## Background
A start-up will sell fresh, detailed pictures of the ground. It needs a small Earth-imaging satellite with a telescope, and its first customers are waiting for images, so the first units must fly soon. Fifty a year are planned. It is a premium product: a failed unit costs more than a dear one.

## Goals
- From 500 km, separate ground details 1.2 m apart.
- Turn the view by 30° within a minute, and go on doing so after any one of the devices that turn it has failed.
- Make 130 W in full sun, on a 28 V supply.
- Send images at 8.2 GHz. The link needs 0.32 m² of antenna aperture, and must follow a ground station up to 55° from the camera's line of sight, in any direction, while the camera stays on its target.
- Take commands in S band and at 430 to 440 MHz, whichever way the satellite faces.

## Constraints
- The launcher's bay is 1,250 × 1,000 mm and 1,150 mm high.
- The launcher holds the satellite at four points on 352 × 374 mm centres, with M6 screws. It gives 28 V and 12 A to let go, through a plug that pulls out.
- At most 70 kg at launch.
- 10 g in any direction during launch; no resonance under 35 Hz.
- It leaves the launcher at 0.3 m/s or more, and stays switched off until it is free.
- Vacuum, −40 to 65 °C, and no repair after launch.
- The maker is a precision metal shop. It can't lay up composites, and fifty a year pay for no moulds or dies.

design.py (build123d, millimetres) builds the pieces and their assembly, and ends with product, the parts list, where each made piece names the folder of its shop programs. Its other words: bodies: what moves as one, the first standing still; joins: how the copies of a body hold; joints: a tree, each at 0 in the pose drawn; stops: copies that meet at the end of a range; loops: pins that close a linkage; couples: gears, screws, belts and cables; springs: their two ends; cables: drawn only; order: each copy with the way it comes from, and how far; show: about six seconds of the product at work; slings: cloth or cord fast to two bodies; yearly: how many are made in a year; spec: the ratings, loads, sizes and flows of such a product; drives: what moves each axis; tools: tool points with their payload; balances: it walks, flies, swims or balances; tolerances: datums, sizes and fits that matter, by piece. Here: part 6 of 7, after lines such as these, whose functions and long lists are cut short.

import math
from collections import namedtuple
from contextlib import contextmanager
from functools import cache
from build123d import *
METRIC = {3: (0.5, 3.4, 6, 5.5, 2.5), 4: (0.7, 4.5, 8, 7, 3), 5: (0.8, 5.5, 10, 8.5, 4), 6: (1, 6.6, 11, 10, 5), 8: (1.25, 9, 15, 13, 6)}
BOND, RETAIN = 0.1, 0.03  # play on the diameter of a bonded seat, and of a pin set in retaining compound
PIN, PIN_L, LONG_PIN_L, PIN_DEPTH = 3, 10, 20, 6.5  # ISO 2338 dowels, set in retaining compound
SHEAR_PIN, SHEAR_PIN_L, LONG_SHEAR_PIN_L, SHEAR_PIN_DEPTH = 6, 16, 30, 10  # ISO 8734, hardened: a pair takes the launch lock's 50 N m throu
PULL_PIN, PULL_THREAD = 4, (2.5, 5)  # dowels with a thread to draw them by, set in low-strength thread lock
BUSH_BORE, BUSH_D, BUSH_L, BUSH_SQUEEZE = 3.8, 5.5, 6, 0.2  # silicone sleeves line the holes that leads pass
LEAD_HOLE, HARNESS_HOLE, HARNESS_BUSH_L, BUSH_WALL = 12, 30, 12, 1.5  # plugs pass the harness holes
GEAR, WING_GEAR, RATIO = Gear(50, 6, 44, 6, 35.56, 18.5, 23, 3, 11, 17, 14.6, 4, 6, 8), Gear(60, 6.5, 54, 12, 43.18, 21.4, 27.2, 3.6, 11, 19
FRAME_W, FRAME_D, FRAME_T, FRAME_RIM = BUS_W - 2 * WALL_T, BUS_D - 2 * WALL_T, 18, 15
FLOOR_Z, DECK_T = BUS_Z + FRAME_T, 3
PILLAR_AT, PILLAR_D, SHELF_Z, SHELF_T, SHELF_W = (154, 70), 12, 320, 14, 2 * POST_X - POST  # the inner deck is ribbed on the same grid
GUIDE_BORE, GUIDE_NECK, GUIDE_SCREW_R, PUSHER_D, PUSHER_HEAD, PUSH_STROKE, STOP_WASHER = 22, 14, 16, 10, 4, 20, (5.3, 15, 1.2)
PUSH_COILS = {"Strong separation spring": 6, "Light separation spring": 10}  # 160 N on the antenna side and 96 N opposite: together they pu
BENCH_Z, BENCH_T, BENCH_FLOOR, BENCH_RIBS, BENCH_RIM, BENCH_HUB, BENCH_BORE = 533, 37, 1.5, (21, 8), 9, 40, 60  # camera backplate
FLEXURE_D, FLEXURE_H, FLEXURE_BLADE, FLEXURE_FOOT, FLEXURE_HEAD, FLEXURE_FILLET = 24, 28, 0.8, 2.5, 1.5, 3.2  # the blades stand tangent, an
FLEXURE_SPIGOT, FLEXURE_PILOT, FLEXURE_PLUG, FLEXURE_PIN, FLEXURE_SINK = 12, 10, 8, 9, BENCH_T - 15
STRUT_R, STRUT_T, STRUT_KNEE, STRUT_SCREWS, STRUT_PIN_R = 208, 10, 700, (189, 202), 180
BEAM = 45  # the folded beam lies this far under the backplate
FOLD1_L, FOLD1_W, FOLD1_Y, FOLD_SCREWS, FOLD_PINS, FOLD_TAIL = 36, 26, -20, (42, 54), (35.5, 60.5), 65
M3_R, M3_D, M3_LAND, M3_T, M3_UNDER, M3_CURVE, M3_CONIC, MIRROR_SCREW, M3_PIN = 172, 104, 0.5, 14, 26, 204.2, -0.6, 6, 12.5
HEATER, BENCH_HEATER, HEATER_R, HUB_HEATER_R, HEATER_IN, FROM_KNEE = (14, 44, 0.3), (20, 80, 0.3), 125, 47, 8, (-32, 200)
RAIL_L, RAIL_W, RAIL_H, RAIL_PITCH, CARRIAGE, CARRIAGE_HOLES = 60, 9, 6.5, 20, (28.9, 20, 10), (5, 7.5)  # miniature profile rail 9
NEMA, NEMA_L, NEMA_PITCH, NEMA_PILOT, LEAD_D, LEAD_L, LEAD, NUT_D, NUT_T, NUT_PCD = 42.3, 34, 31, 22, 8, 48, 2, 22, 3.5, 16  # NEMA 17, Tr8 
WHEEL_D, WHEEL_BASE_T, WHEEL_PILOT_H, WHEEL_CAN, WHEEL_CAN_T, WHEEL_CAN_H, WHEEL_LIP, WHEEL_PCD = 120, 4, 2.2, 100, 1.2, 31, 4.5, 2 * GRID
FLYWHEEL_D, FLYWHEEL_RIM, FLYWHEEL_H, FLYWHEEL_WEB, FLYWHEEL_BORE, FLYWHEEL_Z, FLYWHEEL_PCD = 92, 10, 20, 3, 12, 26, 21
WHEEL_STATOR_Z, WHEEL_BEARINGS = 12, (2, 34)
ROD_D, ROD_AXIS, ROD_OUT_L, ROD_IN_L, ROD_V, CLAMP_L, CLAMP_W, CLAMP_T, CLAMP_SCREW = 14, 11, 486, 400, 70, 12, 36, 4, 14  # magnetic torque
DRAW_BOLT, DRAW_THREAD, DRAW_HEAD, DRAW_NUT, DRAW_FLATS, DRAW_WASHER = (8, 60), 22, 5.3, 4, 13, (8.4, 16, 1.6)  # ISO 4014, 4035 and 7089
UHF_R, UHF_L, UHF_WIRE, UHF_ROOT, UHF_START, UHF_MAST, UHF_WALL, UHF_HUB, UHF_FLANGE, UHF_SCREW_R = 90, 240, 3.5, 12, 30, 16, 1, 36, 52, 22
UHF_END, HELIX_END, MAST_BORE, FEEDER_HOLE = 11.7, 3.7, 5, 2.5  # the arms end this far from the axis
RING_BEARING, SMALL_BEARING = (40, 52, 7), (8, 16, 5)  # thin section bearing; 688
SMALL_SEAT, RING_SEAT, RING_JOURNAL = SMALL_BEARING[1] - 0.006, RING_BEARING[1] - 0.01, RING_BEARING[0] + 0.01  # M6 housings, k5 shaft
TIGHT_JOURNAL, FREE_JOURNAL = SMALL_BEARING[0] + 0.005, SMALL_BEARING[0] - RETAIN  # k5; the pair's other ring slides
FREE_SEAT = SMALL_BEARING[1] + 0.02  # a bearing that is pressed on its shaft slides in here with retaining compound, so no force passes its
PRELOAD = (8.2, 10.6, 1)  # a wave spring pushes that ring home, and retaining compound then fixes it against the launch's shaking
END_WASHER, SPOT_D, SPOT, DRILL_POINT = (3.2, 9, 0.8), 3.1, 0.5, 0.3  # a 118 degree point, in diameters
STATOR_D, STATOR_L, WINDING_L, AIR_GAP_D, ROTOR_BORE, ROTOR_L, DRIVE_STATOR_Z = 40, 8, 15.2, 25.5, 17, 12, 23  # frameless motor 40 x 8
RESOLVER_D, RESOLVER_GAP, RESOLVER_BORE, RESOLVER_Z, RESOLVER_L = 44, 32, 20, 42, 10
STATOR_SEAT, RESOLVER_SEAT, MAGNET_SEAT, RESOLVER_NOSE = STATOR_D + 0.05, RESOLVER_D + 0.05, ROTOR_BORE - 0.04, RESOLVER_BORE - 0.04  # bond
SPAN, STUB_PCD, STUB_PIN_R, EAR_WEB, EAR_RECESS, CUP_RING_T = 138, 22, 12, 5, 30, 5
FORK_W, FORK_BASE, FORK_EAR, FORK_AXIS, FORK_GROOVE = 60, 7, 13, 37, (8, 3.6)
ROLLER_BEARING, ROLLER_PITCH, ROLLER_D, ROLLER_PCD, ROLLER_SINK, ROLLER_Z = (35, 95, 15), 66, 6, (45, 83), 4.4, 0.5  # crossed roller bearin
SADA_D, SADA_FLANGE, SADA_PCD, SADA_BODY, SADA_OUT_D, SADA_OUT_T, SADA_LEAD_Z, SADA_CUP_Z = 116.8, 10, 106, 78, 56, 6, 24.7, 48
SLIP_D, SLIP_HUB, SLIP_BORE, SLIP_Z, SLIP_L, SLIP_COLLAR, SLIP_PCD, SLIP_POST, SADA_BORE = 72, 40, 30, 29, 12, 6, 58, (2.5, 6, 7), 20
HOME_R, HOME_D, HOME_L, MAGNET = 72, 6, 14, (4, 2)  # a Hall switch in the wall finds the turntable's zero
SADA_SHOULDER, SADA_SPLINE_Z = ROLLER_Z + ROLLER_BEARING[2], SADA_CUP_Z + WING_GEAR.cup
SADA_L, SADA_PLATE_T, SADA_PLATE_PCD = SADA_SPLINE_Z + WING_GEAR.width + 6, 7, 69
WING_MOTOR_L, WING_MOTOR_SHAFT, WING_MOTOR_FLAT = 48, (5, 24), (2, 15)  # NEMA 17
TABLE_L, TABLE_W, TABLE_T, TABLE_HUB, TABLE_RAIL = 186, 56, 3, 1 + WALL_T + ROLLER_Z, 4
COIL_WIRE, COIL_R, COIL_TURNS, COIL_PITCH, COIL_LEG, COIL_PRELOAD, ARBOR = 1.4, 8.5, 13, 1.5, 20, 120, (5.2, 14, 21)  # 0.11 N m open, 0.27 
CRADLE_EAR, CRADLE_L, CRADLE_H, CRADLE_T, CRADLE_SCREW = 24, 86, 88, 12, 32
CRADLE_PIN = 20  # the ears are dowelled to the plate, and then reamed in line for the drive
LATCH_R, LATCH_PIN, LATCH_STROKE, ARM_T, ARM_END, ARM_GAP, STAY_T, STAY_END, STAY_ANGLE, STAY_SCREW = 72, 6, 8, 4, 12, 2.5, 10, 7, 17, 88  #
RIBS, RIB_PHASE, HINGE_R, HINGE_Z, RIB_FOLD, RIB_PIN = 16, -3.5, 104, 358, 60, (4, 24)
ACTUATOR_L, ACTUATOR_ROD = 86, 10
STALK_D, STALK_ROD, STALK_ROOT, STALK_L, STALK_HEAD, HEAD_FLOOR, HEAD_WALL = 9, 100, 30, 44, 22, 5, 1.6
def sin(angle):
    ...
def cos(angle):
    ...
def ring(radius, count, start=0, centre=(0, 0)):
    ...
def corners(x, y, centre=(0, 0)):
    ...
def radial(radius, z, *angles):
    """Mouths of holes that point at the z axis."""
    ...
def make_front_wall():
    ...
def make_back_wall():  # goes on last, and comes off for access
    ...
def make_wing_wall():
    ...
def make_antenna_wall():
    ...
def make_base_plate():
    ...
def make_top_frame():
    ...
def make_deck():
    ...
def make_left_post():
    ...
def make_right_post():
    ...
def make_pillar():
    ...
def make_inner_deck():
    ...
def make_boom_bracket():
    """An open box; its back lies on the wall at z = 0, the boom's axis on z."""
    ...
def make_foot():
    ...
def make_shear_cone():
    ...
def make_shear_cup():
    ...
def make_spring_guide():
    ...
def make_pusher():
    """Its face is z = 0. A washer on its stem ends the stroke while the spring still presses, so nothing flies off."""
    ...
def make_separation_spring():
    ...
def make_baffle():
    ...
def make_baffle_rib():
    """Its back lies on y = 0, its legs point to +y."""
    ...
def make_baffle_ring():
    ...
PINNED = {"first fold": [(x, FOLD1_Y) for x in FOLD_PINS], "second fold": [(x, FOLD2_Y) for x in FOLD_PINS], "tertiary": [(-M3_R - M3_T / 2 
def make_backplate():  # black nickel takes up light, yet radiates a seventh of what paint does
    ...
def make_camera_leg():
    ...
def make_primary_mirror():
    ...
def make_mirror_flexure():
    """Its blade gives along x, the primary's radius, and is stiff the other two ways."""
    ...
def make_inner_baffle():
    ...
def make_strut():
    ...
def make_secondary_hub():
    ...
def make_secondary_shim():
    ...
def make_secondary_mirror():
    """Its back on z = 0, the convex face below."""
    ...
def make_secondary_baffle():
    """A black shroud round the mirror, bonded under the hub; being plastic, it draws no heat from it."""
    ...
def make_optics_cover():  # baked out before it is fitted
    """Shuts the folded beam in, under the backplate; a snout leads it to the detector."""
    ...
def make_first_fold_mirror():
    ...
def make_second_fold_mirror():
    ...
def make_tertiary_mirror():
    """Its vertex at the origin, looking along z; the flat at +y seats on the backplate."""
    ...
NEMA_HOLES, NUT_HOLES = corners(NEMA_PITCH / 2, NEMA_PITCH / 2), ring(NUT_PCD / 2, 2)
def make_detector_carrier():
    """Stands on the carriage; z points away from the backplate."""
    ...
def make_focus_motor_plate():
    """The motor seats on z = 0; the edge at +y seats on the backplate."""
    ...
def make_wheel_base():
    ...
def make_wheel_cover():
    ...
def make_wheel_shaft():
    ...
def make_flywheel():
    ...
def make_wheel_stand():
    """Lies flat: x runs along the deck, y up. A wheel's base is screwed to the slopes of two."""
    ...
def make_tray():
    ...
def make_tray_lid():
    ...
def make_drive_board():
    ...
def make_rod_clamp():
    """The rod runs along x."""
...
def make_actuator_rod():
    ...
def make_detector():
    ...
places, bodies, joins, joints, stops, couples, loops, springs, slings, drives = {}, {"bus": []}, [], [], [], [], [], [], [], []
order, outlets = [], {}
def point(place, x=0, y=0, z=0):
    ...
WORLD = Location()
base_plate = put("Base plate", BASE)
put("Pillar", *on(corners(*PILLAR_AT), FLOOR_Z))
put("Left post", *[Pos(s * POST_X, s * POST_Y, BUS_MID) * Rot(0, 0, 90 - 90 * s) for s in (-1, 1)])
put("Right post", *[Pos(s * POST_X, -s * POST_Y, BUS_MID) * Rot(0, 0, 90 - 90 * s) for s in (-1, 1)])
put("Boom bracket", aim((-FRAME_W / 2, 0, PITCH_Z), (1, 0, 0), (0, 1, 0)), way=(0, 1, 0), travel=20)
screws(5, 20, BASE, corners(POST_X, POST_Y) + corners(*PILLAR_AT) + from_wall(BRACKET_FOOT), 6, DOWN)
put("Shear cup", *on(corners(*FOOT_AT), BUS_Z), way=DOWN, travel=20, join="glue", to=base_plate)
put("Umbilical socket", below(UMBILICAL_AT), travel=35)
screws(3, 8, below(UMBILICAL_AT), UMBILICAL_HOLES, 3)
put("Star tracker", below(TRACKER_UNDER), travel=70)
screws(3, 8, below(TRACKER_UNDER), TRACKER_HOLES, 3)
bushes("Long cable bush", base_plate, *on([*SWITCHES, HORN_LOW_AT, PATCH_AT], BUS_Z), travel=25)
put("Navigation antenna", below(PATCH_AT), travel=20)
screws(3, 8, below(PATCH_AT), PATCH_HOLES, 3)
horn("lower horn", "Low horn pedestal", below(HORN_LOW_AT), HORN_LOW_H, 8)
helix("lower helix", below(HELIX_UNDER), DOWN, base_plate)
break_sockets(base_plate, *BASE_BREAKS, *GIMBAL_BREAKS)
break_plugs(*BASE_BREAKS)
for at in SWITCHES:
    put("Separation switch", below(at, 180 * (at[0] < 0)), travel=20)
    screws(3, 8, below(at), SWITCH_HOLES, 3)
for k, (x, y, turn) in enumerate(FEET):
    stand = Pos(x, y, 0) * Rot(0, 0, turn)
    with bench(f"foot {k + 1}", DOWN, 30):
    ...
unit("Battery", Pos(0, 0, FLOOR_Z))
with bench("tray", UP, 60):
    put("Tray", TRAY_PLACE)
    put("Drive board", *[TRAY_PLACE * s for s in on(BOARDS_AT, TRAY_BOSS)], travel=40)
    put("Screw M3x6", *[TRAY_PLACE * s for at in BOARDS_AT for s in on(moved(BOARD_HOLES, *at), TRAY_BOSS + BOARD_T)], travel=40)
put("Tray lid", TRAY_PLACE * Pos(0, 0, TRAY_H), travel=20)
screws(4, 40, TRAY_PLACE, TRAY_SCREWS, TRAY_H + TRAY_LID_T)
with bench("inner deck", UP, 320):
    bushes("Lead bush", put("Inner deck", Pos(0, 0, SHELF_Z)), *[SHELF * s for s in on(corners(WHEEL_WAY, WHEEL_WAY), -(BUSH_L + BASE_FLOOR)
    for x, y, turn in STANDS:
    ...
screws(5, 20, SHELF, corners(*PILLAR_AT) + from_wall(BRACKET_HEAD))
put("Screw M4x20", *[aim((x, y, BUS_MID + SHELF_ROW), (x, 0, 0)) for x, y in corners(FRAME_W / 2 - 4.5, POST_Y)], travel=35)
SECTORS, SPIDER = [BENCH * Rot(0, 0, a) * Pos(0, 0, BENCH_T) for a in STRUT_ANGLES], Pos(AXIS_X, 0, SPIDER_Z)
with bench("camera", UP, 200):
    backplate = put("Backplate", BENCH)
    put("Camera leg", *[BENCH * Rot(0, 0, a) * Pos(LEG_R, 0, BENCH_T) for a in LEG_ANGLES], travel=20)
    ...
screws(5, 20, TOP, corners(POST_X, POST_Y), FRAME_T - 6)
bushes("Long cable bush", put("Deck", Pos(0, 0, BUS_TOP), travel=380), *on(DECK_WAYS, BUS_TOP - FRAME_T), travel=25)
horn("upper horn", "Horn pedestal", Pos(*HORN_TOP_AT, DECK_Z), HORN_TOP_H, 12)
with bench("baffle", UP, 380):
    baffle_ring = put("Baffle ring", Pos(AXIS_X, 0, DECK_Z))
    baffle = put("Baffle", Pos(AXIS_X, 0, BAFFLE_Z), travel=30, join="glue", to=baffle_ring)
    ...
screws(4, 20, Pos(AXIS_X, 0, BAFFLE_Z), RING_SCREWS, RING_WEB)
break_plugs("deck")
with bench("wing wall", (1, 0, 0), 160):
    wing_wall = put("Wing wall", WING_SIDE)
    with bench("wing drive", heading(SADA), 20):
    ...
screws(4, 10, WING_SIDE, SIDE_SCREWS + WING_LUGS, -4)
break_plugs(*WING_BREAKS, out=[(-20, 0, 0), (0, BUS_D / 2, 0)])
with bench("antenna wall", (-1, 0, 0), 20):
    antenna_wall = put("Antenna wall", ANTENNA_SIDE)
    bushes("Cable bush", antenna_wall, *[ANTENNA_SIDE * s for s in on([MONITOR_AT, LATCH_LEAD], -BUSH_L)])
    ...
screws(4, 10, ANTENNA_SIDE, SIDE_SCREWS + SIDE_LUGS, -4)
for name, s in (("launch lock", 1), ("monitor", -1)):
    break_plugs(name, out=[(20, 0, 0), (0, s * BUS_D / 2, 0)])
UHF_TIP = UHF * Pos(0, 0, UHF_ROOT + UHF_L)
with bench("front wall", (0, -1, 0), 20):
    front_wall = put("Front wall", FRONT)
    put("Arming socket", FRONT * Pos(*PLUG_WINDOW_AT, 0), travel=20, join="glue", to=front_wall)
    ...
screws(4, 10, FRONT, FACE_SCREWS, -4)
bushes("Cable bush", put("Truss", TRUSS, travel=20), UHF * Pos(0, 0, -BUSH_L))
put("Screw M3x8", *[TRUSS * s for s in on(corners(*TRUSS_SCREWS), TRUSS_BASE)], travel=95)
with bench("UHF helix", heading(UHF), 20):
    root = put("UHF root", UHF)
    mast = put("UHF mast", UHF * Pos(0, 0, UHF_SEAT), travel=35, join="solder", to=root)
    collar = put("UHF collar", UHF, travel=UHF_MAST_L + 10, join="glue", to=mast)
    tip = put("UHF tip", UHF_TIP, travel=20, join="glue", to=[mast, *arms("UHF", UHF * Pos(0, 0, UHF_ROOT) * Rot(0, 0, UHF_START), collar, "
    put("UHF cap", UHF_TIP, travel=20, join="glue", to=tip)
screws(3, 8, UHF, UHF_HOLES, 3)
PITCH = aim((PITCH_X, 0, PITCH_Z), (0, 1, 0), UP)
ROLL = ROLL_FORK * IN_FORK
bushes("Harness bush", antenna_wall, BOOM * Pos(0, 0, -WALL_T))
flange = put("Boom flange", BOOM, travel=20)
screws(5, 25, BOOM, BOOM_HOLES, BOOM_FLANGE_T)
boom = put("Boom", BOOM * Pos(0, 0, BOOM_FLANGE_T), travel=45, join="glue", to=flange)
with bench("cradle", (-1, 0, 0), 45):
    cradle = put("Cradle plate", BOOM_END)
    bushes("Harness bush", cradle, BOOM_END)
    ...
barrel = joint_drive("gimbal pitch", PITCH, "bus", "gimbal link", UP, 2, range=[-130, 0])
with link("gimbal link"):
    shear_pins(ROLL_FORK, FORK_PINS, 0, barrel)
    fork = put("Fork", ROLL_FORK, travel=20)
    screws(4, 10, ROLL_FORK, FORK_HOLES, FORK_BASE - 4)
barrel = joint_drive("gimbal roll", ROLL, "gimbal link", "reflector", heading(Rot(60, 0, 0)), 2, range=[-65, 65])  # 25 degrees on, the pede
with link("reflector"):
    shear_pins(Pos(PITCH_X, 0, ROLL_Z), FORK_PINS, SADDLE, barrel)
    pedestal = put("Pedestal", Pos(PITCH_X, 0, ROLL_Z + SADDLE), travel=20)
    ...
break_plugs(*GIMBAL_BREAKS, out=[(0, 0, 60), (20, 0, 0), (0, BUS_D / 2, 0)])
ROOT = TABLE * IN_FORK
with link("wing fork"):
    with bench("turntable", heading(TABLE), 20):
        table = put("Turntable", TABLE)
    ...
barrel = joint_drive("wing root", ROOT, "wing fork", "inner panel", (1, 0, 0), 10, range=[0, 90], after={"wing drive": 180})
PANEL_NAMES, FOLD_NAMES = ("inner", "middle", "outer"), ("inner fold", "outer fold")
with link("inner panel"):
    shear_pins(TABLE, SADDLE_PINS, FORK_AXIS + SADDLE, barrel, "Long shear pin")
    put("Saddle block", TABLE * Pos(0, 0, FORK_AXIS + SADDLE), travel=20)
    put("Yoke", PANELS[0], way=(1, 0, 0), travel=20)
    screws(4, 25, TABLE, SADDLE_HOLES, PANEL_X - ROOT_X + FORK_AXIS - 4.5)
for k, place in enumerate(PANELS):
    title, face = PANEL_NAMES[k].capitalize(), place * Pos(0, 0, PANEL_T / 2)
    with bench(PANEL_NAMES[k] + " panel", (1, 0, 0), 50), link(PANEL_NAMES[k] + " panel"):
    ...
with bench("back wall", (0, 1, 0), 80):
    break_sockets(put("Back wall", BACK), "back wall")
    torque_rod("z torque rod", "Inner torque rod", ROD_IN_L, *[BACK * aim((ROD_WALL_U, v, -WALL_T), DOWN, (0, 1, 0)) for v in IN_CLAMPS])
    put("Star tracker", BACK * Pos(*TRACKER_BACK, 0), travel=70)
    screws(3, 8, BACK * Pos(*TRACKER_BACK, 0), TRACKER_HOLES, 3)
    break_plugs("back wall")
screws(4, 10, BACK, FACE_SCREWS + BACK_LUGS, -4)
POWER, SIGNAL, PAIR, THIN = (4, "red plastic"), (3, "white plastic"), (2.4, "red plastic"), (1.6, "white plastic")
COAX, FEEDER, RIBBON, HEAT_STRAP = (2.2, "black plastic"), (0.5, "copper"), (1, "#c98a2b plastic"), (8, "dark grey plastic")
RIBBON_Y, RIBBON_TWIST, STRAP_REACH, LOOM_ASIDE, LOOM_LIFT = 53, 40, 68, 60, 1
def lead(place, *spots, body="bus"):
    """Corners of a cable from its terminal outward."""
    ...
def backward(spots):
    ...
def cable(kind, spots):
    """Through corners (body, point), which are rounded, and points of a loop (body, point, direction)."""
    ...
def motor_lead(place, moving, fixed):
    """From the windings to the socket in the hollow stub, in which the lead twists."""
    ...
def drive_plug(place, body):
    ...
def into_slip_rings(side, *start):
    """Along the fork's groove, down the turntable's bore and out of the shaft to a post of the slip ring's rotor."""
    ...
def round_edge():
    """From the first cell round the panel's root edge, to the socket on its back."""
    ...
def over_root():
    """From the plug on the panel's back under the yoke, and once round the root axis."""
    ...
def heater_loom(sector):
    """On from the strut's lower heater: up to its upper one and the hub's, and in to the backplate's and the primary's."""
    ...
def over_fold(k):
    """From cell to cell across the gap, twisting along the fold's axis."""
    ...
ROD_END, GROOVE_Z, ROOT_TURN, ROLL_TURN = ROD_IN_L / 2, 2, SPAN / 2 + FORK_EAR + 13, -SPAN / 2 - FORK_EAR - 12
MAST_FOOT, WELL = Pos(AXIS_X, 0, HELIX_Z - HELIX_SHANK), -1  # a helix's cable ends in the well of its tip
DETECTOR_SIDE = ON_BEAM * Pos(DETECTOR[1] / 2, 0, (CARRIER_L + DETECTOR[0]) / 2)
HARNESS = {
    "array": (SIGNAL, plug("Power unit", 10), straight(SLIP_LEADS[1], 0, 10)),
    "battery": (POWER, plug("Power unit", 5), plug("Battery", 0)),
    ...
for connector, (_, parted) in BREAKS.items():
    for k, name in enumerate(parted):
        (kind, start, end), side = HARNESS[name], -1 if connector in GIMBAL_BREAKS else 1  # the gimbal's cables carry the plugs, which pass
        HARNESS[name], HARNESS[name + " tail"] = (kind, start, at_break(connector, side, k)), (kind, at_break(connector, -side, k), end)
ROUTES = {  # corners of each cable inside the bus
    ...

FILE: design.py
    "gimbal pitch": [(-70, 42, 171), (-70, 136, 171), (-175, 136, 171), (-175, 136, 134.5)],
    "gimbal roll": [(-70, 150, 170), (-202, 150, 170), (-202, 150, 134.5)],
    "rib actuator": [(-34, 150, 174), (-227, 150, 174), (-227, 150, 134.5)],
    "feed": [(-39, 203.5, 400), (-39, 237, 400), (-39, 237, 134.5), (-102, 237, 134.5), (-102, 215, 134.5), (-231, 215, 134.5)],
    "upper horn": [(13, 188.5, 389), (13, 226, 389), (-77, 226, 389), (-77, 226, 607.5)],
    "lower horn": [(39, 188.5, 398), (39, 237, 398), (200, 237, 398), (200, 237, 134.5)],
    "navigation": [(39, 15, 390), (192, 15, 390), (192, 15, 314), (192, 133, 314), (192, 133, 134.5)],
    "lower helix": [(127, -7.5, 384), (196, -7.5, 384), (196, -7.5, 288), (196, 134, 288), (196, 134, 134.5)],
    "stub": [(153, -7.5, 380), (132, -7.5, 380), (132, -30, 380), (132, -30, 397.8), (-2, -30, 397.8), (-2, -241.3, 397.8)],
    "UHF helix": [(127, 7.5, 385), (58, 7.5, 385), (58, -241.3, 385), (58, -241.3, 405.8)],
    "baffle helix 1": [(153, 7.5, 388), (-78, 7.5, 388), (-78, 230, 388), (-78, 230, 607.5)],
    "baffle helix 2": [(127, 22.5, 527), (127, 234, 527), (-77, 234, 527), (-77, 234, 607.5)],
    "knife 3 tail": [(238.3, 120, 455.2), (238.3, 120, 293), (207, 120, 293), (207, 164, 293), (233, 164, 293)],
    "array tail": [(238.3, -62, 459.2), (238.3, -62, 237), (209, -62, 237)],
    "knife 1 tail": [(238.3, -122, 463.2), (238.3, -122, 292), (211, -122, 292), (211, -164, 292), (233, -164, 292)],
    "knife 2 tail": [(238.3, -164, 467.2), (211, -164, 467.2), (211, -164, 489), (233, -164, 489)],
    "knife 4 tail": [(238.3, 120, 471.2), (208, 120, 471.2), (208, 164, 471.2), (233, 164, 471.2)],
    "wing drive tail": [(238.3, 58, 213.2), (238.3, 58, 188), (95, 58, 188), (95, 0, 188), (95, 0, 225)],
    "wing root tail": [(238.3, 65, 217.2), (238.3, 65, 260), (209, 65, 260), (209, 65, 237)],
    "y torque rod tail": [(238.3, 113, 221.2), (238.3, 113, 441), (216, 113, 441), (216, 215, 441)],
    "sun sensor 1 tail": [(238.3, -122, 151.8), (215, -122, 151.8), (215, -197, 151.8), (215, -197, 194)],
    "sun sensor 2 tail": [(238.3, -132, 155.8), (216, -132, 155.8), (216, -132, 194)],
    "home switch tail": [(238.3, 72, 159.8), (226, 72, 159.8), (226, 72, 237)],
    "launch lock tail": [(-238.3, STAY_SCREW, 278.8), (-216, STAY_SCREW, 278.8), (-216, STAY_SCREW, 304)],
    "monitor camera tail": [(-238.3, -120, 278.8), (-238.3, -120, 186), (-215, -120, 186), (-215, -185, 186)],
    "stub tail": [(-108, -241.3, 397.8), (-108, -218, 397.8), (-25, -218, 397.8), (-25, -237, 397.8), (-25, -237, 317)],
    "arming socket tail": [(-183, -241.3, 401.8), (-183, -219, 401.8), (-183, -219, 481)],
    "UHF helix tail": [(-199, -241.3, 405.8), (-199, -225, 405.8), (-199, -225, 583)],
    "z torque rod tail": [(-62, 241.3, 276.8), (-62, 241.3, 158), (-62, 204, 158), (-190, 204, 158), (-190, 236, 158)],
    "back tracker tail": [(86, 241.3, 280.8), (86, 183, 280.8), (86, 183, 217)],
    "baffle helix 2 tail": [(-17, 234, 607.5), (-17, 218, 607.5), (17, 218, 607.5), (17, 239, 607.5)],
    "baffle helix 1 tail": [(-25, 230, 607.5), (-25, 230, 591), (-25, -239, 591), (17, -239, 591)],
    "upper horn tail": [(-34, 226, 607.5), (-34, 201, 607.5), (-181, 201, 607.5), (-181, -185, 607.5), (-209, -185, 607.5)],
    "navigation tail": [(192, 85, 134.5), (134, 85, 134.5), (134, 181, 134.5), (-56, 181, 134.5), (-56, 229, 134.5)],
    "lower helix tail": [(196, -75, 134.5), (196, -75, 152), (196, -224, 152), (97, -224, 152)],
    "lower horn tail": [(200, 87, 134.5), (226, 87, 134.5), (226, 0, 134.5), (210, 0, 134.5)],
    "separation switch 1 tail": [(192, -136, 134.5), (192, -136, 164), (192, 87, 164), (-235, 87, 164), (-235, 185, 164)],
    "separation switch 2 tail": [(196, -150, 134.5), (235, -150, 134.5), (235, -150, 156), (235, -185, 156)],
    "separation switch 3 tail": [(200, -136, 134.5), (235, -136, 134.5), (235, -136, 174), (235, 185, 174)],
    "gimbal pitch tail": [(-175, -3.5, 134.5), (-175, -3.5, 158.5)],
    "gimbal roll tail": [(-202, 57, 134.5), (-202, 57, 174), (-178, 57, 174), (-178, 57, 151.5), (-178, 3.5, 151.5)],
    "rib actuator tail": [(-227, 51, 134.5), (-227, 51, 158.5), (-179, 51, 158.5), (-179, 3.5, 158.5)],
    "feed tail": [(-231, 50, 134.5), (-183, 50, 134.5), (-183, -3.5, 134.5), (-183, -3.5, 151.5)],
}
cables = [cable(kind, start + lead(WORLD, *ROUTES.get(name, ())) + backward(end)) for name, (kind, start, end) in HARNESS.items()]
cables += [cable(RIBBON, over_fold(k)) for k in range(2)]
cables += [cable(PAIR, round_edge()), cable(PAIR, over_root())]
cables += [cable(THIN, run) for sector in SECTORS for run in heater_loom(sector)]
cables += [cable(SIGNAL, motor_lead(*drive)) for drive in ((PITCH, "gimbal link", "bus"), (ROLL, "reflector", "gimbal link"), (ROOT, "inner panel", "wing fork"))]
cables.append(cable(SIGNAL, drive_plug(ROOT, "wing fork") + into_slip_rings(-1, (0, ROOT_TURN, FORK_AXIS), (-1.7, ROOT_TURN, GROOVE_Z))))
cables += [cable(FEEDER, lead(tip, (0, 0, WELL), (*at, 0))) for tip, ends in [(UHF_TIP, ring(UHF_END, 4, UHF_START))] + [(outlets[name], ring(HELIX_END, 4)) for name in outlets if "helix" in name] for at in ends]
cables.append(cable(HEAT_STRAP, lead(DETECTOR_SIDE, (0, 8, 0), body="detector")  # a graphite strap leads the detector's heat to the inner deck, away from the telescope
                    + lead(DETECTOR_SIDE, (STRAP_REACH, 8, 0), (STRAP_REACH, SHELF_Z + SHELF_T - BENCH_Z + BEAM, 0))))


# ---------------------------------------------------------------- the pieces

AL, AL_SHEET, AL_STRONG, TITANIUM, STAINLESS, BRASS = "aluminium 6061-T6", "aluminium 5052-H32", "aluminium 7075-T6", "titanium grade 2", "stainless steel 303", "brass C360"
GOLD, COPPER, BLACK, GREY, WHITE, BRIGHT = "gold", "#c08a68 anodised aluminium", "black paint", "#85878a anodised aluminium", "white paint", "aluminium"  # gold on aluminium is dyed anodising

MADE = {
    (AL, GOLD): ["Front wall", "Back wall", "Wing wall", "Antenna wall", "Turntable", "Tie clamp", "Horn", "Feed", "Hub cap"],
    (AL, GREY): ["Base plate", "Top frame", "Left post", "Right post", "Foot", "Spring guide", "Truss", "Stub flange", "Tooling post", "Rod clamp", "Rib", "Rib lever", "Hub", "Spool",
                 "Pedestal", "Boom", "Boom flange", "Cradle plate", "Snubber", "Back snubber", "Yoke", "Yoke plate", "Lock arm", "Lock stay"],
    (AL, BRIGHT): ["Pillar", "Inner deck", "Boom bracket", "Tray", "Wheel base", "Wheel cover", "Wheel stand", "Barrel", "Fork", "Saddle block", "Cradle ear", "Hinge insert", "Root insert", "Post insert",
                   "Leaf plate", "Cord ferrule", "Lock knob", "Wing drive housing", "Wing motor plate", "Lid post", "Tensioner block"],
    (AL, BLACK): ["Baffle ring", "Baffle rib", "Inner baffle", "Strut", "Secondary hub", "Detector carrier", "Focus motor plate", "Helix bracket", "Horn pedestal", "Low horn pedestal", "Subreflector"],
    (AL, "silver"): ["Primary mirror", "Secondary mirror", "First fold mirror", "Second fold mirror", "Tertiary mirror"],
    (AL, COPPER): ["Tie rod"], (AL, "#1e1e20 nickel"): ["Backplate"],
    (AL_SHEET, GOLD): ["Deck"], (AL_SHEET, BLACK): ["Baffle", "Drum lid", "Subreflector cover"], (AL_SHEET, COPPER): ["Drum", "Drum strap"],
    (AL_SHEET, BRIGHT): ["Tray lid", "Secondary shim", "Drive shim"], (AL_SHEET, WHITE): ["Inner skin", "Middle skin", "Outer skin"],
    (AL_STRONG, BRIGHT): ["Fixed leaf", "Moving leaf", "Output stub", "Hollow stub", "Wing drive shaft", "Lock body", "Pusher", "Hold-down seat", "Mirror flexure"],
    (TITANIUM, "titanium"): ["Hold-down cup", "Shear cup"],
    ("titanium grade 5", "titanium"): ["Camera leg"],  # grade 2 would yield between a warm camera and a cold frame
    (STAINLESS, "stainless steel"): ["Flywheel", "Wheel shaft", "Rotor shaft", "Hinge pin", "Lock pin", "Motor sleeve", "Flexspline ring"], (STAINLESS, "dark grey paint"): ["Shear cone"],
    ("stainless steel 304", "stainless steel"): [*PUSH_COILS, "Lock spring", "Tensioner spring"], ("stainless spring steel 301", "stainless steel"): ["Hinge spring"],
    (BRASS, GOLD): ["UHF root", "Helix mast"], (BRASS, "nickel"): ["Stub antenna"], ("brass C260", GOLD): ["UHF mast"], ("phosphor bronze", GOLD): list(ARMS),
    ("PC", "#d9a441 plastic"): ["Stub insulator", "Helix tip", "UHF collar", "UHF tip", "UHF cap"], ("PA12", BLACK): ["Optics cover", "Secondary baffle"],
    ("fabric", "#f6e3a0 cloth"): ["Gore"],  # knitted molybdenum mesh, bought gold-plated by the metre: it is cut as any fabric, and needs no coat
    ("PC", "white plastic"): ["Stalk head", "Guide core"], ("FR4", "green"): ["Drive board"],
}
SCREWS = sorted(name for name in places if name.startswith("Screw M"))


def bought(name, material, finish, grams, **more):
    return {"bought": name, "material": material, "finish": finish, "grams": grams, **more}


def tapped(size, spots, start, end, pitch=None):
    return [{"male": False, "d": size, "pitch": pitch or METRIC[size][0], "from": [x, y, start], "to": [x, y, end]} for x, y in spots]


def cross_tapped(inner, outer, z, *angles):
    return [{"male": False, "d": 3, "pitch": METRIC[3][0], "from": point(mouth, z=(inner - outer) / 2), "to": point(mouth)} for mouth in radial(outer / 2, z, *angles)]


MOTOR = "vacuum-rated frameless brushless motor, stator 40 by 8, 24 V 2.7 A, 0.1 N m, with Hall sensors"
REDUCER, WING_REDUCER = "strain wave reducer, cup component set 14, 100 to 1, 7.8 N m", "strain wave reducer, cup component set 17, 100 to 1, 24 N m"
RING_BEARING_NAME, RESOLVER = "thin section bearing 40 x 52 x 7, radial, 3.4 kN, vacuum grease", "frameless resolver 44 x 20 x 10"
WING_STEPPER, ROLLERS = "vacuum-rated NEMA stepper motor 17, 42 x 48, D shaft 5, 0.55 N m, 2 A, with encoder", "bolted crossed roller bearing 35 x 95 x 15, static 22.3 kN, vacuum grease"
SLIP_RING = "pancake slip ring 30 x 72 x 12, 5 ways of 10 A and 11 ways of 1 A"
FOCUS_DRIVE, FOCUS_RAIL = "vacuum-rated lead screw stepper motor 17 x 34, Tr8 x 2, 48 long, dry-filmed, with encoder", "profile rail and carriage miniature 9, standard, 60 long, 1.86 kN, dry-filmed for vacuum"
RIB_DRIVE = "vacuum-rated captive stepper linear actuator NEMA 17, stroke 38, 220 N, with encoder"
DAMPER, PIN_PULLER = "vacuum-rated rotary damper 24 x 14, 0.3 N m s", "resettable pin puller actuator, pin 6, stroke 8, 110 N, 28 V 1 A, with position switch"
BOUGHT = {  # all bearings are bought with a vacuum grease
    **{name: {"bought": "ISO4762 " + name[6:]} for name in SCREWS},
    "Set screw M3x5": {"bought": "ISO4026 M3x5"}, "Set screw M3x6": {"bought": "ISO4026 M3x6"},
    "End washer": bought("large washer ISO7093 M3, 9 x 0.8", "stainless steel", "stainless steel", 0.35),
    "Stop washer": bought("large washer ISO7093 M5, 15 x 1.2", "stainless steel", "stainless steel", 1.4),
    "Preload spring": bought("wave spring 8.2 x 10.6, 15 N at 1 high", "stainless spring steel", "stainless steel", 0.1, flexible=True),  # drawn as a plain ring
    "Spring arbor": bought("PTFE spacer sleeve 5.2 x 14 x 21", "PTFE", "white plastic", 6), "Rib cap": bought("end plug for tube 14 x 1", "PEEK", "grey plastic", 1),
    "Rib pin": {"bought": "ISO2338 4x24"}, "Dowel": {"bought": "ISO2338 3x10"}, "Long dowel": {"bought": "ISO2338 3x20"},
    "Shear pin": bought("hardened dowel pin 6 m6 x 16, steel, ISO 8734", "hardened steel", "ground steel", 3.5),
    "Long shear pin": bought("hardened dowel pin 6 m6 x 30, steel, ISO 8734", "hardened steel", "ground steel", 6.6),
    "Pull dowel": bought("hardened dowel pin 4 m6 x 10 with M2.5 pull thread and air flat", "hardened steel", "ground steel", 0.8),
    "Draw bolt": bought("vented hexagon bolt M8 x 60, bore 2.5 with rounded mouths", "stainless steel", "stainless steel", 27,
                        threads=[{"male": True, "d": DRAW_BOLT[0], "pitch": METRIC[8][0], "from": [0, 0, DRAW_THREAD - DRAW_BOLT[1]], "to": [0, 0, -DRAW_BOLT[1]]}]),
    "Draw nut": {"bought": "ISO4035 M8", "material": "stainless steel", "finish": "stainless steel"}, "Draw washer": {"bought": "ISO7089 M8", "material": "stainless steel", "finish": "stainless steel"},
    "Stalk": bought("pultruded quartz-fibre rod 9 x 100", "glass-fibre composite", "white plastic", 12),
    "Damper case": bought(DAMPER, "aluminium", BRIGHT, 13), "Damper rotor": bought(DAMPER, "stainless steel", "stainless steel", 4),
    "Pin puller case": bought(PIN_PULLER, "aluminium", BRIGHT, 32), "Pin puller pin": bought(PIN_PULLER, "stainless steel", "ground steel", 8),
    "Small bearing outer ring": {"bought": "BEARING 688"}, "Small bearing inner ring": {"bought": "BEARING 688"},
    "Ring bearing outer ring": bought(RING_BEARING_NAME, "bearing steel", "ground steel", 15.1), "Ring bearing inner ring": bought(RING_BEARING_NAME, "bearing steel", "ground steel", 13.3),
    "Ring bearing balls": bought(RING_BEARING_NAME, "steel balls in a brass cage", "brass", 3.5),
    "Motor stator": bought(MOTOR, "laminated silicon steel, copper", "copper", 61), "Motor rotor": bought(MOTOR, "steel ring with neodymium magnets", "nickel", 22),
    "Circular spline": bought(REDUCER, "cast iron", "grey steel", 45), "Flexspline": bought(REDUCER, "alloy steel", "bright steel", 18),
    "Wave generator": bought(REDUCER, "bearing steel", "bright steel", 27, threads=cross_tapped(GEAR.shaft, GEAR.hub, GEAR.set_z, *SET_ANGLES)),
    "Wing circular spline": bought(WING_REDUCER, "cast iron", "grey steel", 75), "Wing flexspline": bought(WING_REDUCER, "alloy steel", "bright steel", 30),
    "Wing wave generator": bought(WING_REDUCER, "bearing steel", "bright steel", 45, threads=cross_tapped(WING_GEAR.shaft, WING_GEAR.hub, WING_GEAR.set_z, *SET_ANGLES)),
    "Resolver stator": bought(RESOLVER, "laminated steel, copper", "copper", 38), "Resolver rotor": bought(RESOLVER, "laminated steel", "steel", 28),
    "Roller bearing outer ring": bought(ROLLERS, "bearing steel", "ground steel", 371),
    "Roller bearing inner ring": bought(ROLLERS, "bearing steel", "ground steel", 249, threads=tapped(4, ROLLER_HOLES[0], ROLLER_BEARING[2], 0)),
    "Slip ring case": bought(SLIP_RING, "aluminium, gold brushes", BLACK, 105),
    "Slip ring rotor": bought(SLIP_RING, "aluminium, gold rings", BRIGHT, 45, threads=cross_tapped(SLIP_BORE, SLIP_HUB, SLIP_SET_Z - SLIP_Z, 90)),
    "Wing stepper": bought(WING_STEPPER, "laminated steel", BLACK, 366, threads=tapped(3, NEMA_HOLES, 0, -4.5)), "Wing motor shaft": bought(WING_STEPPER, "stainless steel 303", "ground steel", 4),
    "Focus stepper": bought(FOCUS_DRIVE, "laminated steel", BLACK, 214, threads=tapped(3, NEMA_HOLES, 0, -4.5)),
    "Lead screw": bought(FOCUS_DRIVE, "stainless steel 304", "rolled steel", 24, threads=[{"male": True, "d": LEAD_D, "pitch": LEAD, "from": [0, 0, 3], "to": [0, 0, LEAD_L]}]),
    "Lead screw nut": bought(FOCUS_DRIVE, "brass", "brass", 14, threads=tapped(LEAD_D, [(0, 0)], -NUT_T, 10, LEAD)),
    "Focus rail": bought(FOCUS_RAIL, "bearing steel", "ground steel", 23),
    "Focus carriage": bought(FOCUS_RAIL, "bearing steel", "ground steel", 16, threads=tapped(3, corners(*CARRIAGE_HOLES), CARRIAGE[2], CARRIAGE[2] - 3)),
    "Rib actuator case": bought(RIB_DRIVE, "laminated steel", BLACK, 330, threads=tapped(3, NEMA_HOLES, 0, -4.5)),
    "Rib actuator rod": bought(RIB_DRIVE, "stainless steel 304", "stainless steel", 40, threads=tapped(5, [(0, 0)], 0, 12)),
    "Detector": bought("bidirectional TDI CMOS detector module 5 V 4 W", "aluminium", BLACK, 45),
    "Battery": bought("lithium-ion battery 28 V 280 Wh with fuse, protection, thermistors and heater", "aluminium", BRIGHT, 1900),
    "Power unit": bought("power conditioning and distribution unit 28 V 200 W, peak-power tracking, current-limited outputs", "aluminium", BLACK, 750),
    "Computer": bought("on-board computer with image store and navigation receiver 28 V 10 W", "aluminium", BLACK, 600),
    "X-band transmitter": bought("X-band transmitter 28 V 30 W", "aluminium", GOLD, 400),
    "Transceiver": bought("S-band and UHF transceiver 28 V 6 W", "aluminium", GOLD, 280),
    "Fibre gyro": bought("three-axis fibre gyro with magnetometer 28 V 4 W", "aluminium", BLACK, 400),
    "Star tracker": bought("star tracker with hood 28 V 1.5 W", "aluminium", BRIGHT, 260), "Sun sensor": bought("Sun sensor 5 V 0.1 W", "aluminium", "chrome", 20),
    "Outer torque rod": bought("magnetic torque rod 14 x 486, 28 V 1.5 W", "iron core, copper", "stainless steel", 420),
    "Inner torque rod": bought("magnetic torque rod 14 x 400, 28 V 1.2 W", "iron core, copper", "stainless steel", 340),
    "Umbilical socket": bought("separation connector socket, 12 ways of 5 A, 28 V", "aluminium", "nickel", 22), "Navigation antenna": bought("GNSS patch antenna", "ceramic", WHITE, 30),
    "Monitor camera": bought("monitor camera with hood 5 V 0.5 W", "aluminium", BRIGHT, 45),
    "Heater": bought("polyimide foil heater 14 x 44, 28 V 3 W, with thermistor and thermal cut-out", "polyimide", BLACK, 0.5),
    "Backplate heater": bought("polyimide foil heater 20 x 80, 28 V 8 W, with thermistor and thermal cut-out", "polyimide", BLACK, 1),
    "Strut wrap": bought("multi-layer insulation tape, ten layers, black outside", "polyimide", BLACK, 9),
    "Home switch": bought("Hall effect home switch 6 x 14, 5 V", "stainless steel", "stainless steel", 2), "Home magnet": bought("samarium-cobalt disc magnet 4 x 2", "samarium cobalt", "nickel", 0.2),
    "Thermal knife": bought("spring-fed thermal knife 28 V 15 W", "ceramic", "dark grey paint", 4), "Separation switch": bought("separation switch 28 V 5 A", "aluminium", BRIGHT, 18),
    "Release nut": bought("low-shock release nut M8, 28 V 3 A, 12 kN", "titanium", "titanium", 110, threads=tapped(8, [(0, 0)], 0, 14)),
    "Cable bush": bought("silicone cable sleeve 3.8 x 5.7 x 6", "silicone", "black rubber", 0.1), "Long cable bush": bought("silicone cable sleeve 3.8 x 5.7 x 21", "silicone", "black rubber", 0.35),
    "Lead bush": bought("silicone cable sleeve 9 x 12.2 x 6", "silicone", "black rubber", 0.4), "Long lead bush": bought("silicone cable sleeve 9 x 12.2 x 12", "silicone", "black rubber", 0.8),
    "Harness bush": bought("silicone cable sleeve 27 x 30.2 x 12", "silicone", "black rubber", 2),
    "Plug": bought("micro-D cable plug, 15 ways of 3 A", "aluminium", "nickel", 4), "Coax plug": bought("SMA cable plug", "brass", GOLD, 3),
    "Break socket": bought("modular rectangular socket with bonding foot, 28 rear-release crimp ways for signal, 10 A or coax", "PPS", "black plastic", 5),
    "Break plug": bought("modular rectangular cable plug with jack screws, 28 rear-release crimp ways for signal, 10 A or coax", "PPS", "black plastic", 5),
    "Drive socket": bought("keyed push-pull circular socket, 3 ways of 8 A and 11 of 1 A", "aluminium", "nickel", 2.5),
    "Drive plug": bought("keyed push-pull circular cable plug, 3 rear-release crimp ways of 8 A and 11 of 1 A", "aluminium", "nickel", 4),
    "Feed launcher": bought("right-angle SMA jack with extended probe pin", "brass", GOLD, 9),
    "Arming socket": bought("arming socket for the remove-before-flight plug, 28 V 10 A", "aluminium", "nickel", 4),
    "Solar cell": bought("triple-junction solar cell with cover glass and bypass diode, 2.4 V 0.4 A", "glass", "#1c1a5e paint", 2),
    **{name.capitalize() + " core": bought(f"aluminium honeycomb 12.4 thick, cut for the {name} panel", "aluminium", GREY, 75) for name in PANEL_NAMES},
}


def seats(*faces):
    """Bearing seats and pilots are held closer than the rest: (diameter, z, fit) of each."""
    return {"general": "ISO 2768-mK", "features": [{"at": [d / 2 * cos(60), d / 2 * sin(60), z], "size": fit, "ra": 0.8} for d, z, fit in faces]}


def pinned(*groups):
    """Dowel holes: the pin, and a point on the axis of each of its holes."""
    return {"general": "ISO 2768-fH", "features": [{"at": list(at), "d": pin + RETAIN, "size": "H7", "position": 0.05} for pin, points in groups for at in points]}


RING_Z, CAN_BORE = SHOULDER + RING_BEARING[2] / 2, WHEEL_CAN - 2 * WHEEL_CAN_T
TOLERANCES = {
    "Barrel": seats(*[(RING_SEAT, s * RING_Z, "JS6") for s in (-1, 1)], *[(d, z + 2, "JS6") for d, z in zip((SMALL_SEAT, FREE_SEAT), ROTOR_BEARINGS)], (GEAR.d + 0.02, SPLINE_Z + 3, "JS6"),
                    (STATOR_SEAT, DRIVE_STATOR_Z + 4, "JS7"), (RESOLVER_SEAT, RESOLVER_Z + 4, "JS7")),
    "Output stub": seats((RING_JOURNAL, -RING_Z, "js6"), (GEAR.bore - 0.03, SPLINE_Z - GEAR.cup + 1, "js6")),
    "Hollow stub": seats((RING_JOURNAL, RING_Z, "js6"), (RESOLVER_NOSE, RESOLVER_Z + 4, "js7")),
    "Rotor shaft": seats(*[(d, z + 2, "js6") for d, z in zip((FREE_JOURNAL, TIGHT_JOURNAL), ROTOR_BEARINGS)], (GEAR.shaft - 0.02, SPLINE_Z + 3, "js6"), (MAGNET_SEAT, DRIVE_STATOR_Z + 4, "js7")),
    "Wheel shaft": seats(*[(d, z + 2, "js6") for d, z in zip((TIGHT_JOURNAL, FREE_JOURNAL), WHEEL_BEARINGS)], (FLYWHEEL_BORE - 0.02, FLYWHEEL_Z + 2, "js6"), (MAGNET_SEAT, WHEEL_STATOR_Z + 4, "js7")),
    "Flywheel": seats((FLYWHEEL_BORE, FLYWHEEL_Z + 2, "JS6")),
    "Wheel base": seats((FREE_SEAT, WHEEL_BEARINGS[0] + 2, "JS6"), (CAN_BORE - 0.03, WHEEL_BASE_T + 1, "js6"), (STATOR_SEAT, WHEEL_STATOR_Z + 4, "JS7")),
    "Wheel cover": seats((SMALL_SEAT, WHEEL_BEARINGS[1] + 2, "JS6"), (CAN_BORE, WHEEL_BASE_T + 1, "JS6")),
    "Wing drive housing": seats((ROLLER_BEARING[1] + 0.02, SADA_SHOULDER - 5, "JS6"), (WING_GEAR.d + 0.02, SADA_SPLINE_Z + 3, "JS6")),
    "Wing drive shaft": seats((ROLLER_BEARING[0] - 0.02, SADA_SHOULDER - 1, "js6"), (WING_GEAR.bore - 0.03, SADA_CUP_Z + 1, "js6"), (SLIP_BORE - 0.02, SLIP_Z + 6, "js7")),
    "Wing motor plate": seats((WING_GEAR.d - 0.02, -1, "js6"), (NEMA_PILOT + 0.03, SADA_PLATE_T - 1, "JS7")),
    "Turntable": seats((ROLLER_BEARING[0] - 0.02, -TABLE_T - TABLE_HUB - 1.5, "js8")),
    "Backplate": pinned((PIN, [(x, y, 3) for spots in PINNED.values() for x, y in spots] + [(x, y, BENCH_T - 3) for x, y in ring(STRUT_PIN_R, 3)])),
    "Mirror flexure": seats((FLEXURE_SPIGOT, -FLEXURE_PILOT / 2, "h7"), (FLEXURE_SPIGOT, FLEXURE_H + FLEXURE_PLUG / 2, "h7")),
    "First fold mirror": pinned((PIN, [(x, 0, -3) for x in FOLD_PINS])), "Second fold mirror": pinned((PIN, [(x, y, -3) for x, y in PINNED["second fold"]])),
    "Tertiary mirror": pinned((PIN, [(s * M3_PIN, BEAM - 3, -M3_T / 2 - 1) for s in (-1, 1)])),
    "Fork": pinned((PULL_PIN, [(s * v, s * (SPAN / 2 + 2), FORK_AXIS + u) for s in (-1, 1) for u, v in STUB_PINS])),
    "Cradle plate": pinned((PIN, [(x, y, CRADLE_T - 3) for x, y in CRADLE_PINS])),
    "Cradle ear": pinned((PIN, [(CRADLE_L - 3, s * CRADLE_PIN, -CRADLE_EAR / 2) for s in (-1, 1)]), (PULL_PIN, [(s * STUB_PIN_R, 0, 2 - CRADLE_EAR) for s in (-1, 1)])),
    "together": [["Secondary hub", "Secondary mirror"], ["Secondary hub", "Strut"], ["Lock arm", "Lock stay"], ["Lock arm", "Pedestal"], ["Cradle ear", "Cradle plate"]],
}


def copies(name, shape):
    return [place * shape for place in places[name]]


if __name__ == "__main__":
    assembly = Compound(children=[
        *copies("Base plate", make_base_plate()),  # Base plate
        *copies("Pillar", make_pillar()),  # Pillar
        *copies("Left post", make_left_post()),  # Left post
        *copies("Right post", make_right_post()),  # Right post
        *copies("Boom bracket", make_boom_bracket()),  # Boom bracket
        *copies("Shear cup", make_shear_cup()),  # Shear cup
        *copies("Umbilical socket", make_umbilical_socket()),  # Umbilical socket
        *copies("Navigation antenna", make_navigation_antenna()),  # Navigation antenna
        *copies("Star tracker", make_star_tracker()),  # Star tracker
        *copies("Long cable bush", make_bush(BUSH_BORE, BUSH_D, FRAME_T + DECK_T)),  # Long cable bush
        *copies("Low horn pedestal", make_low_horn_pedestal()),  # Low horn pedestal
        *copies("Horn", make_horn()),  # Horn
        *copies("Helix mast", make_helix_mast()),  # Helix mast
        *copies("Helix tip", make_helix_tip()),  # Helix tip
        *copies("Long helix arm", make_long_helix_arm()),  # Long helix arm
        *copies("Short helix arm", make_short_helix_arm()),  # Short helix arm
        *copies("Separation switch", make_separation_switch()),  # Separation switch
        *copies("Foot", make_foot()),  # Foot
        *copies("Spring guide", make_spring_guide()),  # Spring guide
        *copies("Shear cone", make_shear_cone()),  # Shear cone
        *copies("Strong separation spring", make_separation_spring()),  # Strong separation spring
        *copies("Light separation spring", make_separation_spring()),  # Light separation spring
        *copies("Pusher", make_pusher()),  # Pusher
        *copies("Stop washer", make_ring(*STOP_WASHER)),  # Stop washer
        *copies("Release nut", make_release_nut()),  # Release nut
        *copies("Battery", make_unit("Battery")),  # Battery
        *copies("Plug", make_plug()),  # Plug
        *copies("Break socket", make_break_socket()),  # Break socket
        *copies("Break plug", make_break_plug()),  # Break plug
        *copies("Tray", make_tray()),  # Tray
        *copies("Drive board", make_drive_board()),  # Drive board
        *copies("Tray lid", make_tray_lid()),  # Tray lid
        *copies("Inner deck", make_inner_deck()),  # Inner deck
        *copies("Wheel stand", make_wheel_stand()),  # Wheel stand
        *copies("Wheel base", make_wheel_base()),  # Wheel base
        *copies("Cable bush", make_bush(BUSH_BORE, BUSH_D, BUSH_L)),  # Cable bush
        *copies("Small bearing outer ring", make_ring(11, *SMALL_BEARING[1:])),  # Small bearing outer ring
        *copies("Small bearing inner ring", make_ring(SMALL_BEARING[0], 10.6, SMALL_BEARING[2])),  # Small bearing inner ring
        *copies("Motor stator", make_stator()),  # Motor stator
        *copies("Wheel shaft", make_wheel_shaft()),  # Wheel shaft
        *copies("Motor rotor", make_rotor()),  # Motor rotor
        *copies("Flywheel", make_flywheel()),  # Flywheel
        *copies("Preload spring", make_ring(*PRELOAD)),  # Preload spring
        *copies("Wheel cover", make_wheel_cover()),  # Wheel cover
        *copies("Power unit", make_unit("Power unit")),  # Power unit
        *copies("Computer", make_unit("Computer")),  # Computer
        *copies("X-band transmitter", make_unit("X-band transmitter")),  # X-band transmitter
        *copies("Coax plug", make_coax_plug()),  # Coax plug
        *copies("Transceiver", make_unit("Transceiver")),  # Transceiver
        *copies("Fibre gyro", make_unit("Fibre gyro")),  # Fibre gyro
        *copies("Inner torque rod", make_rod(ROD_D, ROD_IN_L)),  # Inner torque rod
        *copies("Rod clamp", make_rod_clamp()),  # Rod clamp
        *copies("Backplate", make_backplate()),  # Backplate
        *copies("Camera leg", make_camera_leg()),  # Camera leg
        *copies("Dowel", make_rod(PIN, PIN_L)),  # Dowel
        *copies("Long dowel", make_rod(PIN, LONG_PIN_L)),  # Long dowel
        *copies("Pull dowel", make_pull_dowel()),  # Pull dowel
        *copies("Shear pin", make_rod(SHEAR_PIN, SHEAR_PIN_L)),  # Shear pin
        *copies("Long shear pin", make_rod(SHEAR_PIN, LONG_SHEAR_PIN_L)),  # Long shear pin
        *copies("First fold mirror", make_first_fold_mirror()),  # First fold mirror
        *copies("Second fold mirror", make_second_fold_mirror()),  # Second fold mirror
        *copies("Tertiary mirror", make_tertiary_mirror()),  # Tertiary mirror
        *copies("Focus rail", make_rail()),  # Focus rail
        *copies("Focus carriage", make_carriage()),  # Focus carriage
        *copies("Detector carrier", make_detector_carrier()),  # Detector carrier
        *copies("Detector", make_detector()),  # Detector
        *copies("Lead screw nut", make_lead_nut()),  # Lead screw nut
        *copies("Focus motor plate", make_focus_motor_plate()),  # Focus motor plate
        *copies("Focus stepper", make_stepper(NEMA_L, LEAD_D, 20)),  # Focus stepper
        *copies("Lead screw", make_lead_screw()),  # Lead screw
        *copies("Optics cover", make_optics_cover()),  # Optics cover
        *copies("Inner baffle", make_inner_baffle()),  # Inner baffle
        *copies("Mirror flexure", make_mirror_flexure()),  # Mirror flexure
        *copies("Primary mirror", make_primary_mirror()),  # Primary mirror
        *copies("Strut", make_strut()),  # Strut
        *copies("Strut wrap", make_strut_wrap()),  # Strut wrap
        *copies("Heater", make_heater(HEATER)),  # Heater
        *copies("Backplate heater", make_heater(BENCH_HEATER)),  # Backplate heater
        *copies("Secondary hub", make_secondary_hub()),  # Secondary hub
        *copies("Secondary shim", make_secondary_shim()),  # Secondary shim
        *copies("Secondary mirror", make_secondary_mirror()),  # Secondary mirror
        *copies("Secondary baffle", make_secondary_baffle()),  # Secondary baffle
        *copies("Top frame", make_top_frame()),  # Top frame
        *copies("Wing wall", make_wing_wall()),  # Wing wall
        *copies("Wing drive housing", make_wing_drive_housing()),  # Wing drive housing
        *copies("Slip ring case", make_slip_ring_case()),  # Slip ring case

        *copies("Slip ring rotor", make_slip_ring_rotor()),  # Slip ring rotor
        *copies("Wing drive shaft", make_wing_drive_shaft()),  # Wing drive shaft
        *copies("Roller bearing outer ring", make_roller_outer_ring()),  # Roller bearing outer ring
        *copies("Roller bearing inner ring", make_roller_inner_ring()),  # Roller bearing inner ring
        *copies("Set screw M3x5", make_set_screw(5)),  # Set screw M3x5
        *copies("Wing circular spline", make_circular_spline(WING_GEAR)),  # Wing circular spline
        *copies("Wing flexspline", make_flexspline(WING_GEAR)),  # Wing flexspline
        *copies("Wing motor plate", make_wing_motor_plate()),  # Wing motor plate
        *copies("Wing stepper", make_stepper(WING_MOTOR_L, WING_MOTOR_SHAFT[0], 7)),  # Wing stepper
        *copies("Wing motor shaft", make_wing_motor_shaft()),  # Wing motor shaft
        *copies("Motor sleeve", make_motor_sleeve()),  # Motor sleeve
        *copies("Wing wave generator", make_wave_generator(WING_GEAR)),  # Wing wave generator
        *copies("Set screw M3x6", make_set_screw(6)),  # Set screw M3x6
        *copies("Home switch", make_rod(HOME_D, HOME_L)),  # Home switch
        *copies("Antenna wall", make_antenna_wall()),  # Antenna wall
        *copies("Monitor camera", make_monitor_camera()),  # Monitor camera
        *copies("Lock stay", make_lock_stay()),  # Lock stay
        *copies("Pin puller case", make_puller_case()),  # Pin puller case
        *copies("Pin puller pin", make_puller_pin()),  # Pin puller pin
        *copies("Back wall", make_back_wall()),  # Back wall
        *copies("Front wall", make_front_wall()),  # Front wall
        *copies("Arming socket", make_arming_socket()),  # Arming socket
        *copies("Deck", make_deck()),  # Deck
        *copies("Horn pedestal", make_horn_pedestal()),  # Horn pedestal
        *copies("Baffle ring", make_baffle_ring()),  # Baffle ring
        *copies("Baffle", make_baffle()),  # Baffle
        *copies("Baffle rib", make_baffle_rib()),  # Baffle rib
        *copies("Helix bracket", make_helix_bracket()),  # Helix bracket
        *copies("Stub antenna", make_stub_antenna()),  # Stub antenna
        *copies("Stub flange", make_stub_flange()),  # Stub flange
        *copies("Stub insulator", make_stub_insulator()),  # Stub insulator
        *copies("Tooling post", make_tooling_post()),  # Tooling post
        *copies("Hold-down cup", make_hold_down_cup()),  # Hold-down cup
        *copies("Thermal knife", make_thermal_knife()),  # Thermal knife
        *copies("Sun sensor", make_sun_sensor()),  # Sun sensor
        *copies("Outer torque rod", make_rod(ROD_D, ROD_OUT_L)),  # Outer torque rod
        *copies("Truss", make_truss()),  # Truss
        *copies("UHF root", make_uhf_root()),  # UHF root
        *copies("UHF mast", make_uhf_mast()),  # UHF mast
        *copies("UHF collar", make_uhf_collar()),  # UHF collar
        *copies("UHF tip", make_uhf_tip()),  # UHF tip
        *copies("UHF cap", make_uhf_cap()),  # UHF cap
        *copies("Long UHF arm", make_long_uhf_arm()),  # Long UHF arm
        *copies("Short UHF arm", make_short_uhf_arm()),  # Short UHF arm
        *copies("Harness bush", make_bush(HARNESS_HOLE - 2 * BUSH_WALL, HARNESS_HOLE, HARNESS_BUSH_L)),  # Harness bush
        *copies("Boom flange", make_boom_flange()),  # Boom flange
        *copies("Boom", make_boom()),  # Boom
        *copies("Cradle plate", make_cradle_plate()),  # Cradle plate
        *copies("Cradle ear", make_cradle_ear()),  # Cradle ear
        *copies("Barrel", make_barrel()),  # Barrel
        *copies("Rotor shaft", make_rotor_shaft()),  # Rotor shaft
        *copies("Wave generator", make_wave_generator(GEAR)),  # Wave generator
        *copies("End washer", make_ring(*END_WASHER)),  # End washer
        *copies("Circular spline", make_circular_spline(GEAR)),  # Circular spline
        *copies("Output stub", make_output_stub()),  # Output stub
        *copies("Ring bearing outer ring", make_race(BALL_PCD + 0.6 * BALL_D, RING_BEARING[1])),  # Ring bearing outer ring
        *copies("Ring bearing inner ring", make_race(RING_BEARING[0], BALL_PCD - 0.6 * BALL_D)),  # Ring bearing inner ring
        *copies("Ring bearing balls", make_balls()),  # Ring bearing balls
        *copies("Flexspline", make_flexspline(GEAR)),  # Flexspline
        *copies("Flexspline ring", make_flexspline_ring()),  # Flexspline ring
        *copies("Drive shim", make_drive_shim()),  # Drive shim
        *copies("Resolver stator", make_ring(RESOLVER_GAP + 0.6, RESOLVER_D, RESOLVER_L)),  # Resolver stator
        *copies("Hollow stub", make_hollow_stub()),  # Hollow stub
        *copies("Drive socket", make_drive_socket()),  # Drive socket
        *copies("Drive plug", make_drive_plug()),  # Drive plug
        *copies("Resolver rotor", make_ring(RESOLVER_BORE, RESOLVER_GAP, RESOLVER_L)),  # Resolver rotor
        *copies("Lead bush", make_bush(LEAD_HOLE - 2 * BUSH_WALL, LEAD_HOLE, BUSH_L)),  # Lead bush
        *copies("Long lead bush", make_bush(LEAD_HOLE - 2 * BUSH_WALL, LEAD_HOLE, 2 * BUSH_L)),  # Long lead bush
        *copies("Fork", make_fork()),  # Fork
        *copies("Pedestal", make_pedestal()),  # Pedestal
        *copies("Lock arm", make_lock_arm()),  # Lock arm
        *copies("Hub", make_hub()),  # Hub
        *copies("Spool", make_spool()),  # Spool
        *copies("Rib lever", make_rib_lever()),  # Rib lever
        *copies("Rib pin", make_rod(*RIB_PIN)),  # Rib pin
        *copies("Hub cap", make_hub_cap()),  # Hub cap
        *copies("Rib actuator case", make_stepper(ACTUATOR_L, ACTUATOR_ROD, ACTUATOR_L - 4)),  # Rib actuator case
        *copies("Rib actuator rod", make_actuator_rod()),  # Rib actuator rod
        *copies("Lid post", make_lid_post()),  # Lid post
        *copies("Rib", make_rib()),  # Rib
        *copies("Rib cap", make_rib_cap()),  # Rib cap
        *copies("Gore", make_gore()),  # Gore
        *copies("Drum", make_drum()),  # Drum
        *copies("Drum strap", make_drum_strap()),  # Drum strap
        *copies("Drum lid", make_drum_lid()),  # Drum lid
        *copies("Feed", make_feed()),  # Feed
        *copies("Feed launcher", make_feed_launcher()),  # Feed launcher
        *copies("Guide core", make_guide_core()),  # Guide core
        *copies("Stalk", make_rod(STALK_D, STALK_ROD)),  # Stalk
        *copies("Stalk head", make_stalk_head()),  # Stalk head
        *copies("Subreflector", make_subreflector()),  # Subreflector
        *copies("Subreflector cover", make_subreflector_cover()),  # Subreflector cover
        *copies("Turntable", make_turntable()),  # Turntable
        *copies("Home magnet", make_rod(*MAGNET)),  # Home magnet
        *copies("Saddle block", make_saddle_block()),  # Saddle block
        *copies("Yoke", make_yoke()),  # Yoke
        *copies("Yoke plate", make_yoke_plate()),  # Yoke plate
        *copies("Inner skin", make_inner_skin()),  # Inner skin
        *copies("Inner core", make_core(0)),  # Inner core
        *copies("Root insert", make_root_insert()),  # Root insert
        *copies("Hinge insert", make_hinge_insert()),  # Hinge insert
        *copies("Post insert", make_post_insert()),  # Post insert
        *copies("Hold-down seat", make_hold_down_seat()),  # Hold-down seat
        *copies("Tensioner block", make_tensioner_block()),  # Tensioner block
        *copies("Tensioner spring", make_tensioner_spring()),  # Tensioner spring
        *copies("Draw bolt", make_draw_bolt()),  # Draw bolt
        *copies("Draw washer", make_ring(*DRAW_WASHER)),  # Draw washer
        *copies("Draw nut", make_draw_nut()),  # Draw nut
        *copies("Cord ferrule", make_cord_ferrule()),  # Cord ferrule
        *copies("Solar cell", make_cell()),  # Solar cell
        *copies("Snubber", make_snubber()),  # Snubber
        *copies("Fixed leaf", make_fixed_leaf()),  # Fixed leaf
        *copies("Leaf plate", make_leaf_plate()),  # Leaf plate
        *copies("Middle skin", make_middle_skin()),  # Middle skin
        *copies("Middle core", make_core(1)),  # Middle core
        *copies("Back snubber", make_back_snubber()),  # Back snubber
        *copies("Moving leaf", make_moving_leaf()),  # Moving leaf
        *copies("Hinge spring", make_hinge_spring()),  # Hinge spring
        *copies("Spring arbor", make_ring(*ARBOR)),  # Spring arbor
        *copies("Hinge pin", make_hinge_pin()),  # Hinge pin
        *copies("Damper case", make_damper_case()),  # Damper case
        *copies("Damper rotor", make_damper_rotor()),  # Damper rotor
        *copies("Lock body", make_lock_body()),  # Lock body
        *copies("Lock spring", make_lock_spring()),  # Lock spring
        *copies("Lock pin", make_lock_pin()),  # Lock pin
        *copies("Lock knob", make_lock_knob()),  # Lock knob
        *copies("Outer skin", make_outer_skin()),  # Outer skin
        *copies("Outer core", make_core(2)),  # Outer core
        *copies("Tie clamp", make_tie_clamp()),  # Tie clamp
        *copies("Tie rod", make_tie_rod()),  # Tie rod
        *copies("Screw M3x10", make_screw(3, 10)),  # Screw M3x10
        *copies("Screw M3x12", make_screw(3, 12)),  # Screw M3x12
        *copies("Screw M3x16", make_screw(3, 16)),  # Screw M3x16
        *copies("Screw M3x20", make_screw(3, 20)),  # Screw M3x20
        *copies("Screw M3x25", make_screw(3, 25)),  # Screw M3x25
        *copies("Screw M3x6", make_screw(3, 6)),  # Screw M3x6
        *copies("Screw M3x8", make_screw(3, 8)),  # Screw M3x8
        *copies("Screw M4x10", make_screw(4, 10)),  # Screw M4x10
        *copies("Screw M4x12", make_screw(4, 12)),  # Screw M4x12
        *copies("Screw M4x16", make_screw(4, 16)),  # Screw M4x16
        *copies("Screw M4x20", make_screw(4, 20)),  # Screw M4x20
        *copies("Screw M4x25", make_screw(4, 25)),  # Screw M4x25
        *copies("Screw M4x40", make_screw(4, 40)),  # Screw M4x40
        *copies("Screw M4x8", make_screw(4, 8)),  # Screw M4x8
        *copies("Screw M5x10", make_screw(5, 10)),  # Screw M5x10
        *copies("Screw M5x12", make_screw(5, 12)),  # Screw M5x12
        *copies("Screw M5x16", make_screw(5, 16)),  # Screw M5x16
        *copies("Screw M5x20", make_screw(5, 20)),  # Screw M5x20
        *copies("Screw M5x25", make_screw(5, 25)),  # Screw M5x25
        *copies("Screw M8x40", make_screw(8, 40)),  # Screw M8x40
    ])
